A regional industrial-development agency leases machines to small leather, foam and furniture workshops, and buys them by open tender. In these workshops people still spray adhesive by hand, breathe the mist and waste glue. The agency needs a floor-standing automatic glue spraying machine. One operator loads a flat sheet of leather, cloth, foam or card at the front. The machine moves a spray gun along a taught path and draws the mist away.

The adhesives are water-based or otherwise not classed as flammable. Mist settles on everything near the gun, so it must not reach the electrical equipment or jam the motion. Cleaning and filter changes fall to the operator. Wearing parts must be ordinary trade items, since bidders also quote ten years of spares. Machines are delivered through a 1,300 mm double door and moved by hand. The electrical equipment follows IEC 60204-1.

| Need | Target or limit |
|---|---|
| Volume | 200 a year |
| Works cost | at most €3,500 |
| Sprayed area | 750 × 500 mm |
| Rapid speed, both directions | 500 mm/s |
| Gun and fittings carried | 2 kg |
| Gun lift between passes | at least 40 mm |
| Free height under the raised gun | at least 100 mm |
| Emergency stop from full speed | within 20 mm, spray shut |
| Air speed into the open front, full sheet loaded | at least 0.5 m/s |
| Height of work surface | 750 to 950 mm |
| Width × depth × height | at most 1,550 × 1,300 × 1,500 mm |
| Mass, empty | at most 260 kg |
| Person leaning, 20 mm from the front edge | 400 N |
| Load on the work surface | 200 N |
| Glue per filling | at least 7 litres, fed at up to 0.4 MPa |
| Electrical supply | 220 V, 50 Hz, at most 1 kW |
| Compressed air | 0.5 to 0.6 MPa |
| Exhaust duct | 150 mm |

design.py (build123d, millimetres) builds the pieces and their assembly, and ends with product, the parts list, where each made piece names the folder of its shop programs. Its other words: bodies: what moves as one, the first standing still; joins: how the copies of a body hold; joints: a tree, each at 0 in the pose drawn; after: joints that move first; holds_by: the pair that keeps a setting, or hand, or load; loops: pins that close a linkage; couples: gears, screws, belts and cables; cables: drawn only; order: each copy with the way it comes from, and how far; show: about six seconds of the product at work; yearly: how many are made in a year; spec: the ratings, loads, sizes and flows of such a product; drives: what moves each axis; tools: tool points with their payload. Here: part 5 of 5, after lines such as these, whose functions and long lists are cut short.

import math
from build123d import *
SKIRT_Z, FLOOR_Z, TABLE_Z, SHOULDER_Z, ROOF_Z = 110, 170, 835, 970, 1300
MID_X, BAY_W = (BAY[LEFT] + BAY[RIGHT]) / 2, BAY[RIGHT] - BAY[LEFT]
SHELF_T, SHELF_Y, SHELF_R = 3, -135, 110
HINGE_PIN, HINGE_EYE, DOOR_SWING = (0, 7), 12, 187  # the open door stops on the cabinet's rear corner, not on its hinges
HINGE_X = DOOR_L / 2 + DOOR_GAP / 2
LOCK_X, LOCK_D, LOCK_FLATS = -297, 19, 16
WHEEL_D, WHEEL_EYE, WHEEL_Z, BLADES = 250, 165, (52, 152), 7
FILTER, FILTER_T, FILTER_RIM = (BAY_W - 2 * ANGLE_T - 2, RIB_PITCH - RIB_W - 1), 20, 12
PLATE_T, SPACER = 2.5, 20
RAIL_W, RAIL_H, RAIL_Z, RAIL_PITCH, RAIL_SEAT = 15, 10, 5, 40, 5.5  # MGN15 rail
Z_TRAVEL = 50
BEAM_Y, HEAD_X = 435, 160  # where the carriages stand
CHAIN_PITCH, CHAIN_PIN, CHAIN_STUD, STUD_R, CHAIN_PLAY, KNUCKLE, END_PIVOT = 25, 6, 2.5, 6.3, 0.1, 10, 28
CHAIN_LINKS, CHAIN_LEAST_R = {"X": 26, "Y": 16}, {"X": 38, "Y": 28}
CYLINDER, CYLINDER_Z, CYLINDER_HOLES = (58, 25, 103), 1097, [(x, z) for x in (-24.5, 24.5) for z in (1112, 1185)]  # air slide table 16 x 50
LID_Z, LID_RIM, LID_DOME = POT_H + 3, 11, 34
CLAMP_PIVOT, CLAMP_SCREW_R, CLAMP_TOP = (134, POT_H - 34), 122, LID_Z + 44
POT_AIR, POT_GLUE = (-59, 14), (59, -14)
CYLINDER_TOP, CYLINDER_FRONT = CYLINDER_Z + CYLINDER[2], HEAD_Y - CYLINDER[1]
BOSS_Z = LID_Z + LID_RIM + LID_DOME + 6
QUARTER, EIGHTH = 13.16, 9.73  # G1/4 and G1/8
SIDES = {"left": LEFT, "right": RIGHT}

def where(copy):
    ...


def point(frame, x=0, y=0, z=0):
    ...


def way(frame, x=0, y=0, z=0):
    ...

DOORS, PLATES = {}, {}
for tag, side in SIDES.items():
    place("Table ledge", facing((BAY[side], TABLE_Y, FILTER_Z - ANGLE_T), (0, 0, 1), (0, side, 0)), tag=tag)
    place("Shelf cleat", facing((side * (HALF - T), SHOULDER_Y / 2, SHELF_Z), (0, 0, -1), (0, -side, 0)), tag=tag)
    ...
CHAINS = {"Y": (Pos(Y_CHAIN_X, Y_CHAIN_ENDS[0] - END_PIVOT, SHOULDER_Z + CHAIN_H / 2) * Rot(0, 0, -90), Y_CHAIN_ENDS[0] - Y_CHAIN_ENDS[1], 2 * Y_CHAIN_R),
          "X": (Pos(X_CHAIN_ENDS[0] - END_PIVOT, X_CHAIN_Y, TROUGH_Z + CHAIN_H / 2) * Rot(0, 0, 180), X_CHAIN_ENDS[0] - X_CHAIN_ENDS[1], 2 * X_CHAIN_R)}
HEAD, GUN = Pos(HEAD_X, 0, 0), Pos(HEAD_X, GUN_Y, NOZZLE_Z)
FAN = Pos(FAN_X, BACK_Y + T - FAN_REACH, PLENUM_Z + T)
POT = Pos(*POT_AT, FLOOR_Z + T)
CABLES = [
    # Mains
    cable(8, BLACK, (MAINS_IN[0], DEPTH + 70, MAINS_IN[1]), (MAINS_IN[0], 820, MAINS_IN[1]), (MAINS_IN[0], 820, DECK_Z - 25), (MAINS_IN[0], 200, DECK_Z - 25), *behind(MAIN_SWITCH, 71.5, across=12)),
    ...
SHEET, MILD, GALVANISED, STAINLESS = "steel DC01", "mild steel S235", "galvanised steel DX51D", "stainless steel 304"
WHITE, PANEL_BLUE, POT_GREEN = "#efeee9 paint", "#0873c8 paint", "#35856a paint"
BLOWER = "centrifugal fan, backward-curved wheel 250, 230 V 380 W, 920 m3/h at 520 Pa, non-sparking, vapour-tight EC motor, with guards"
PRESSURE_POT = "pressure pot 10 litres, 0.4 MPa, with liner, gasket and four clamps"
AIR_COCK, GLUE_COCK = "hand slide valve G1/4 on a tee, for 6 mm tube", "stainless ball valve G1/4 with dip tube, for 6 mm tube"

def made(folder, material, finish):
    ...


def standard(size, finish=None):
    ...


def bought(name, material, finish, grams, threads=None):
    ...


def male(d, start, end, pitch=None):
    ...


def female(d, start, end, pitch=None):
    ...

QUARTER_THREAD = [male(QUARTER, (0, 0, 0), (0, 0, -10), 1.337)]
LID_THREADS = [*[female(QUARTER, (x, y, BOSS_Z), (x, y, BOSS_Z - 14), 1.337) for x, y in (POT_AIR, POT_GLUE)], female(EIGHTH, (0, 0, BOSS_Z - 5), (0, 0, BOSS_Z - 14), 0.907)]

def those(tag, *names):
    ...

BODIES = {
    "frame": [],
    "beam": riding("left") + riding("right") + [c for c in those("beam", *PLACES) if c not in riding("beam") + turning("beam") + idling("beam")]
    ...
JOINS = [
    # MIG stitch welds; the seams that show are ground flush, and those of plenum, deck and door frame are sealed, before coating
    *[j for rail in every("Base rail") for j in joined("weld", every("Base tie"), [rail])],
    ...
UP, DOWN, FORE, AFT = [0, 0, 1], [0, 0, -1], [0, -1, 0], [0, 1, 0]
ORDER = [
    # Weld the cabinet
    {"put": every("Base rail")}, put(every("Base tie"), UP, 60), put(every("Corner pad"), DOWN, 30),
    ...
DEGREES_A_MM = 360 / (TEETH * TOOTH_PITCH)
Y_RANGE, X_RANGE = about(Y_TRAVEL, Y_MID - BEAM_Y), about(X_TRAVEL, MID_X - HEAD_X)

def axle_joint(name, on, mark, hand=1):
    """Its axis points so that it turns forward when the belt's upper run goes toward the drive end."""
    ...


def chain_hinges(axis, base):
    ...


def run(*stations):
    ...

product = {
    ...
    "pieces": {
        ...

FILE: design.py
        "Lamp nut": standard("ISO10511 M4"),
        # Extraction, electrics and air
        "Fan housing": bought(BLOWER, "steel", "dark grey paint", 5800),
        "Impeller": bought(BLOWER, "aluminium", "aluminium", 900),
        "Fan stud": standard("STUD M5x12"),
        "Fan nut": standard("ISO7040 M5"),
        "Filter": bought(f"paint-stop panel filter in a card frame, {FILTER[0]:g} x {FILTER[1]:g} x {FILTER_T}", "PP", "#e4e4dc plastic", 220),
        "Grommet": bought("grommet for a 40 mm hole", "rubber", "black rubber", 4),
        "Post grommet": bought("grommet for a 20 mm hole", "rubber", "black rubber", 2),
        "Small grommet": bought("grommet for a 14 mm hole", "rubber", "black rubber", 1),
        "Cable entry": bought("snap-in cable entry plate for a 63 mm hole, 16 membranes, IP65", "rubber", "grey plastic", 30),
        "Breather": bought("snap-in cabinet vent with filter mat, for a 92 x 92 hole, IP54", "ABS", "grey plastic", 60),
        "Gland": standard("GLAND M16"),
        "Air inlet": bought("bulkhead air union M16 x 1.5, plug to 8 mm tube", "brass", "nickel", 45, [male(16, (0, 0, 0), (0, 0, -12), 1.5)]),
        "Gland nut": bought("lock nut M16 x 1.5", "brass", "nickel", 8, [female(16, (0, 0, 0), (0, 0, 5), 1.5)]),
        "Earth stud": standard("STUD M6x16"),
        "Earth lug": bought("ring terminal M6", "copper", "tin", 1.5),
        "Earth washer": bought("toothed lock washer DIN 6797 M6", "steel", "zinc steel", 0.3),
        "Earth nut": standard("ISO4032 M6"),
        "Electrical plate": made("electrical_plate", GALVANISED, "zinc steel"),
        "Air plate": made("air_plate", GALVANISED, "zinc steel"),
        "Controller board": made("controller_board", "FR4", "green plastic"),
        "Plate spacer": bought("hexagon spacer M6 x 20", "steel", "zinc steel", 10, [female(6, (0, 0, 0), (0, 0, SPACER))]),
        "Plate screw": standard("ISO7380 M6x10", "blackened steel"),
        "Board spacer": standard("STANDOFF M3x12"),
        "Board screw": standard("ISO7380 M3x6"),
        "DIN rail": bought("DIN rail 35 x 7.5 x 300", "steel", "zinc steel", 105),
        "Breaker": bought("circuit breaker, 2 poles, 230 V C10, with 30 mA residual-current trip", "PA6", "white plastic", 210),
        "Contactor": bought("contactor, 3 poles, 230 V 9 A and 48 V DC 9 A, coil 24 V DC", "PA6", "dark grey plastic", 480),
        "Safety relay": bought("emergency stop relay 24 V with reset input, two instant contacts and one delayed 0.3 s", "PA6", "#f0d020 plastic", 180),
        "Terminal strip": bought("terminal strip, 12 ways, 2.5 mm2, with earth", "PA6", "grey plastic", 130),
        "Mains filter": bought("mains filter 250 V 10 A", "aluminium", "nickel", 180),
        "Motor drive": bought("closed-loop stepper drive 48 V 5 A", "aluminium", "black paint", 280),
        "Motor supply": bought("power supply 230 V to 48 V 7.3 A", "aluminium", "aluminium", 760),
        "Control supply": bought("power supply 230 V to 24 V 3.2 A", "aluminium", "aluminium", 300),
        "Air filter": bought("compressed air filter-regulator G1/4, 1 MPa in, set to 0.5 MPa, with gauge and bracket", "aluminium", "grey paint", 380),
        "Dump valve": bought("soft-start and dump valve G1/4, 3/2, 24 V 3 W, with silencer and bracket", "aluminium", "grey paint", 320),
        "Valve island": bought("air manifold with a 5/3 valve, centre exhausted, and a 3/2 valve, coils 24 V 3 W", "aluminium", "aluminium", 720),
        "Device screw": standard("ISO7380 M4x8"),
        # Pressure pot
        "Pot": bought(PRESSURE_POT, "steel", POT_GREEN, 6300),
        "Pot lid": bought(PRESSURE_POT, "steel", POT_GREEN, 2500, LID_THREADS),
        "Pot liner": bought(PRESSURE_POT, "stainless steel 304", "stainless steel", 900),
        "Pot gasket": bought(PRESSURE_POT, "rubber FKM", "black rubber", 55),
        "Pot clamp": bought(PRESSURE_POT, "steel", "zinc steel", 250, [female(10, (CLAMP_SCREW_R, 0, CLAMP_TOP), (CLAMP_SCREW_R, 0, CLAMP_TOP - 19), 1.5)]),
        "Wing screw": bought(PRESSURE_POT, "steel", "zinc steel", 80, [male(10, (0, 0, CLAMP_TOP + 24), (0, 0, LID_Z + LID_RIM), 1.5)]),
        "Air stack": bought(AIR_COCK, "brass", "nickel", 190, QUARTER_THREAD),
        "Slide valve": bought(AIR_COCK, "aluminium", "#1f7fb5 paint", 35),
        "Glue valve": bought(GLUE_COCK, "stainless steel 304", "#c9b896 paint", 300, QUARTER_THREAD),
        "Glue handle": bought(GLUE_COCK, "steel", "#8a2a2a plastic", 20),
        "Relief valve": bought("relief valve G1/8, 0.4 MPa", "brass", "nickel", 20, [male(EIGHTH, (0, 0, 0), (0, 0, -7), 0.907)]),
    },
    "bodies": BODIES,
    "joins": JOINS,
    "joints": [
        {"name": "Y", "type": "slide", "on": "frame", "moves": "beam", "at": point(where("Y guide block-2"), z=RAIL_Z + 7), "axis": [0, 1, 0], "range": Y_RANGE},
        {"name": "X", "type": "slide", "on": "beam", "moves": "head", "at": point(where("X guide block-1"), z=RAIL_Z + 7), "axis": [1, 0, 0], "range": X_RANGE},
        {"name": "Z", "type": "slide", "on": "head", "moves": "lift", "at": [HEAD_X, CYLINDER_FRONT, CYLINDER_Z + 25], "axis": [0, 0, 1], "range": [-Z_TRAVEL, 0]},
        axle_joint("Y drive", "frame", "right drive"), axle_joint("left idler", "frame", "left idler"), axle_joint("right idler", "frame", "right idler"),
        axle_joint("X drive", "beam", "beam drive", -1), axle_joint("beam idler", "beam", "beam idler", -1),
        {"name": "fan", "type": "hinge", "on": "frame", "moves": "impeller", "at": point(FAN, z=WHEEL_Z[1] + 20), "axis": [0, 0, 1]},
        *[{"name": f"{tag} door", "type": "hinge", "on": "frame", "moves": f"{tag} door", "at": point(door, HINGE_X, 0, HINGE_PIN[1]), "axis": way(door, y=1), "range": [0, DOOR_SWING], "after": {f"{tag} lock": 90}} for tag, door in DOORS.items()],
        *[{"name": f"{tag} lock", "type": "hinge", "on": f"{tag} door", "moves": f"{tag} lock", "at": point(door, LOCK_X), "axis": way(door, z=SIDES[tag]), "range": [0, 90],
           "holds_by": those(tag, "Lock barrel", "Lock body")} for tag, door in DOORS.items()],
        *chain_hinges("Y", "frame"), *chain_hinges("X", "beam"),
    ],
    # The pin and the locking stud of each chain's moving end
    "loops": [{"between": [f"{axis} link {CHAIN_LINKS[axis]}", mover], "at": point(where(f"{axis} chain end-1"), x), "axis": way(CHAINS[axis][0], y=1)}
              for axis, mover in (("Y", "beam"), ("X", "head")) for x in (0, STUD_R)],
    # Each saddle clamps its belt and goes 75 mm for a turn of the pulley; the cross shaft turns the left pulley with the right one.
    "couples": [
        {"follows": "Y drive", "drive": "Y", "ratio": DEGREES_A_MM, "between": ["Pulley-2", "Saddle-2"], "belt": "Y belt-2"},
        {"follows": "X drive", "drive": "X", "ratio": DEGREES_A_MM, "between": ["Pulley-3", "Saddle-3"], "belt": "X belt-1"},
        {"follows": "left idler", "drive": "Y drive", "between": ["Idler-1", "Pulley-1"], "belt": "Y belt-1"},
        {"follows": "right idler", "drive": "Y drive", "between": ["Idler-2", "Pulley-2"], "belt": "Y belt-2"},
        {"follows": "beam idler", "drive": "X drive", "between": ["Idler-3", "Pulley-3"], "belt": "X belt-1"},
    ],
    # Forces at the belts' pitch radius of 11.9 mm: rated at 400 rpm, peak from the holding torque. The lift's is that of two 16 mm pistons, less their rods, at the regulator's 0.5 MPa.
    # The Y motor moves 12.7 kg with the payload, 18 kg cm2, against its rotor's 0.8. A crash at full speed and force squeezes the buffers by 3 mm of their 10.
    "drives": [
        {"joint": "Y", "by": ["Y motor-1", "Y rotor-1"], "rated": 150, "peak": 250, "speed": 500},
        {"joint": "X", "by": ["X motor-1", "X rotor-1"], "rated": 70, "peak": 100, "speed": 500},
        {"joint": "Z", "by": ["Cylinder-1", "Cylinder rods-1"], "rated": 150, "peak": 150, "speed": 200},
        {"joint": "fan", "by": ["Fan housing-1", "Impeller-1"], "rated": 0.75, "peak": 1.05, "speed": 19200},
    ],
    "tools": [{"on": "Gun-1", "at": point(GUN), "payload_kg": 2}],
    "cables": CABLES,
    "order": ORDER,
    "show": run((X_RANGE[0], Y_RANGE[0], 0, 1.2), (X_RANGE[0], Y_RANGE[0], -Z_TRAVEL, 0.3), (X_RANGE[1], Y_RANGE[0], -Z_TRAVEL, 1.5), (X_RANGE[1], Y_RANGE[1], -Z_TRAVEL, 1),
                (X_RANGE[0], Y_RANGE[1], -Z_TRAVEL, 1.5), (X_RANGE[0], Y_RANGE[1], 0, 0.3), (0, 0, 0, 1.2)),
    "spec": {"size": [1350, 1150, 1350], "grams": 200000, "volts": 220, "watts": 1000, "mates": [["Motor mount-1", "NEMA 23"]],
             "loads": [{"on": "Shelf-1", "newtons": 400, "way": DOWN, "at": [MID_X, SHELF_Y + 20, TABLE_Z]}, {"on": "Table-1", "newtons": 200, "way": DOWN}, {"in": "Pot-1", "bar": 4}],
             "flows": [{"of": "air", "bar": 3, "in": point(POT, *POT_AIR, BOSS_Z + 94), "out": point(POT, *POT_GLUE, BOSS_Z + 78), "bore": 4}]},
}
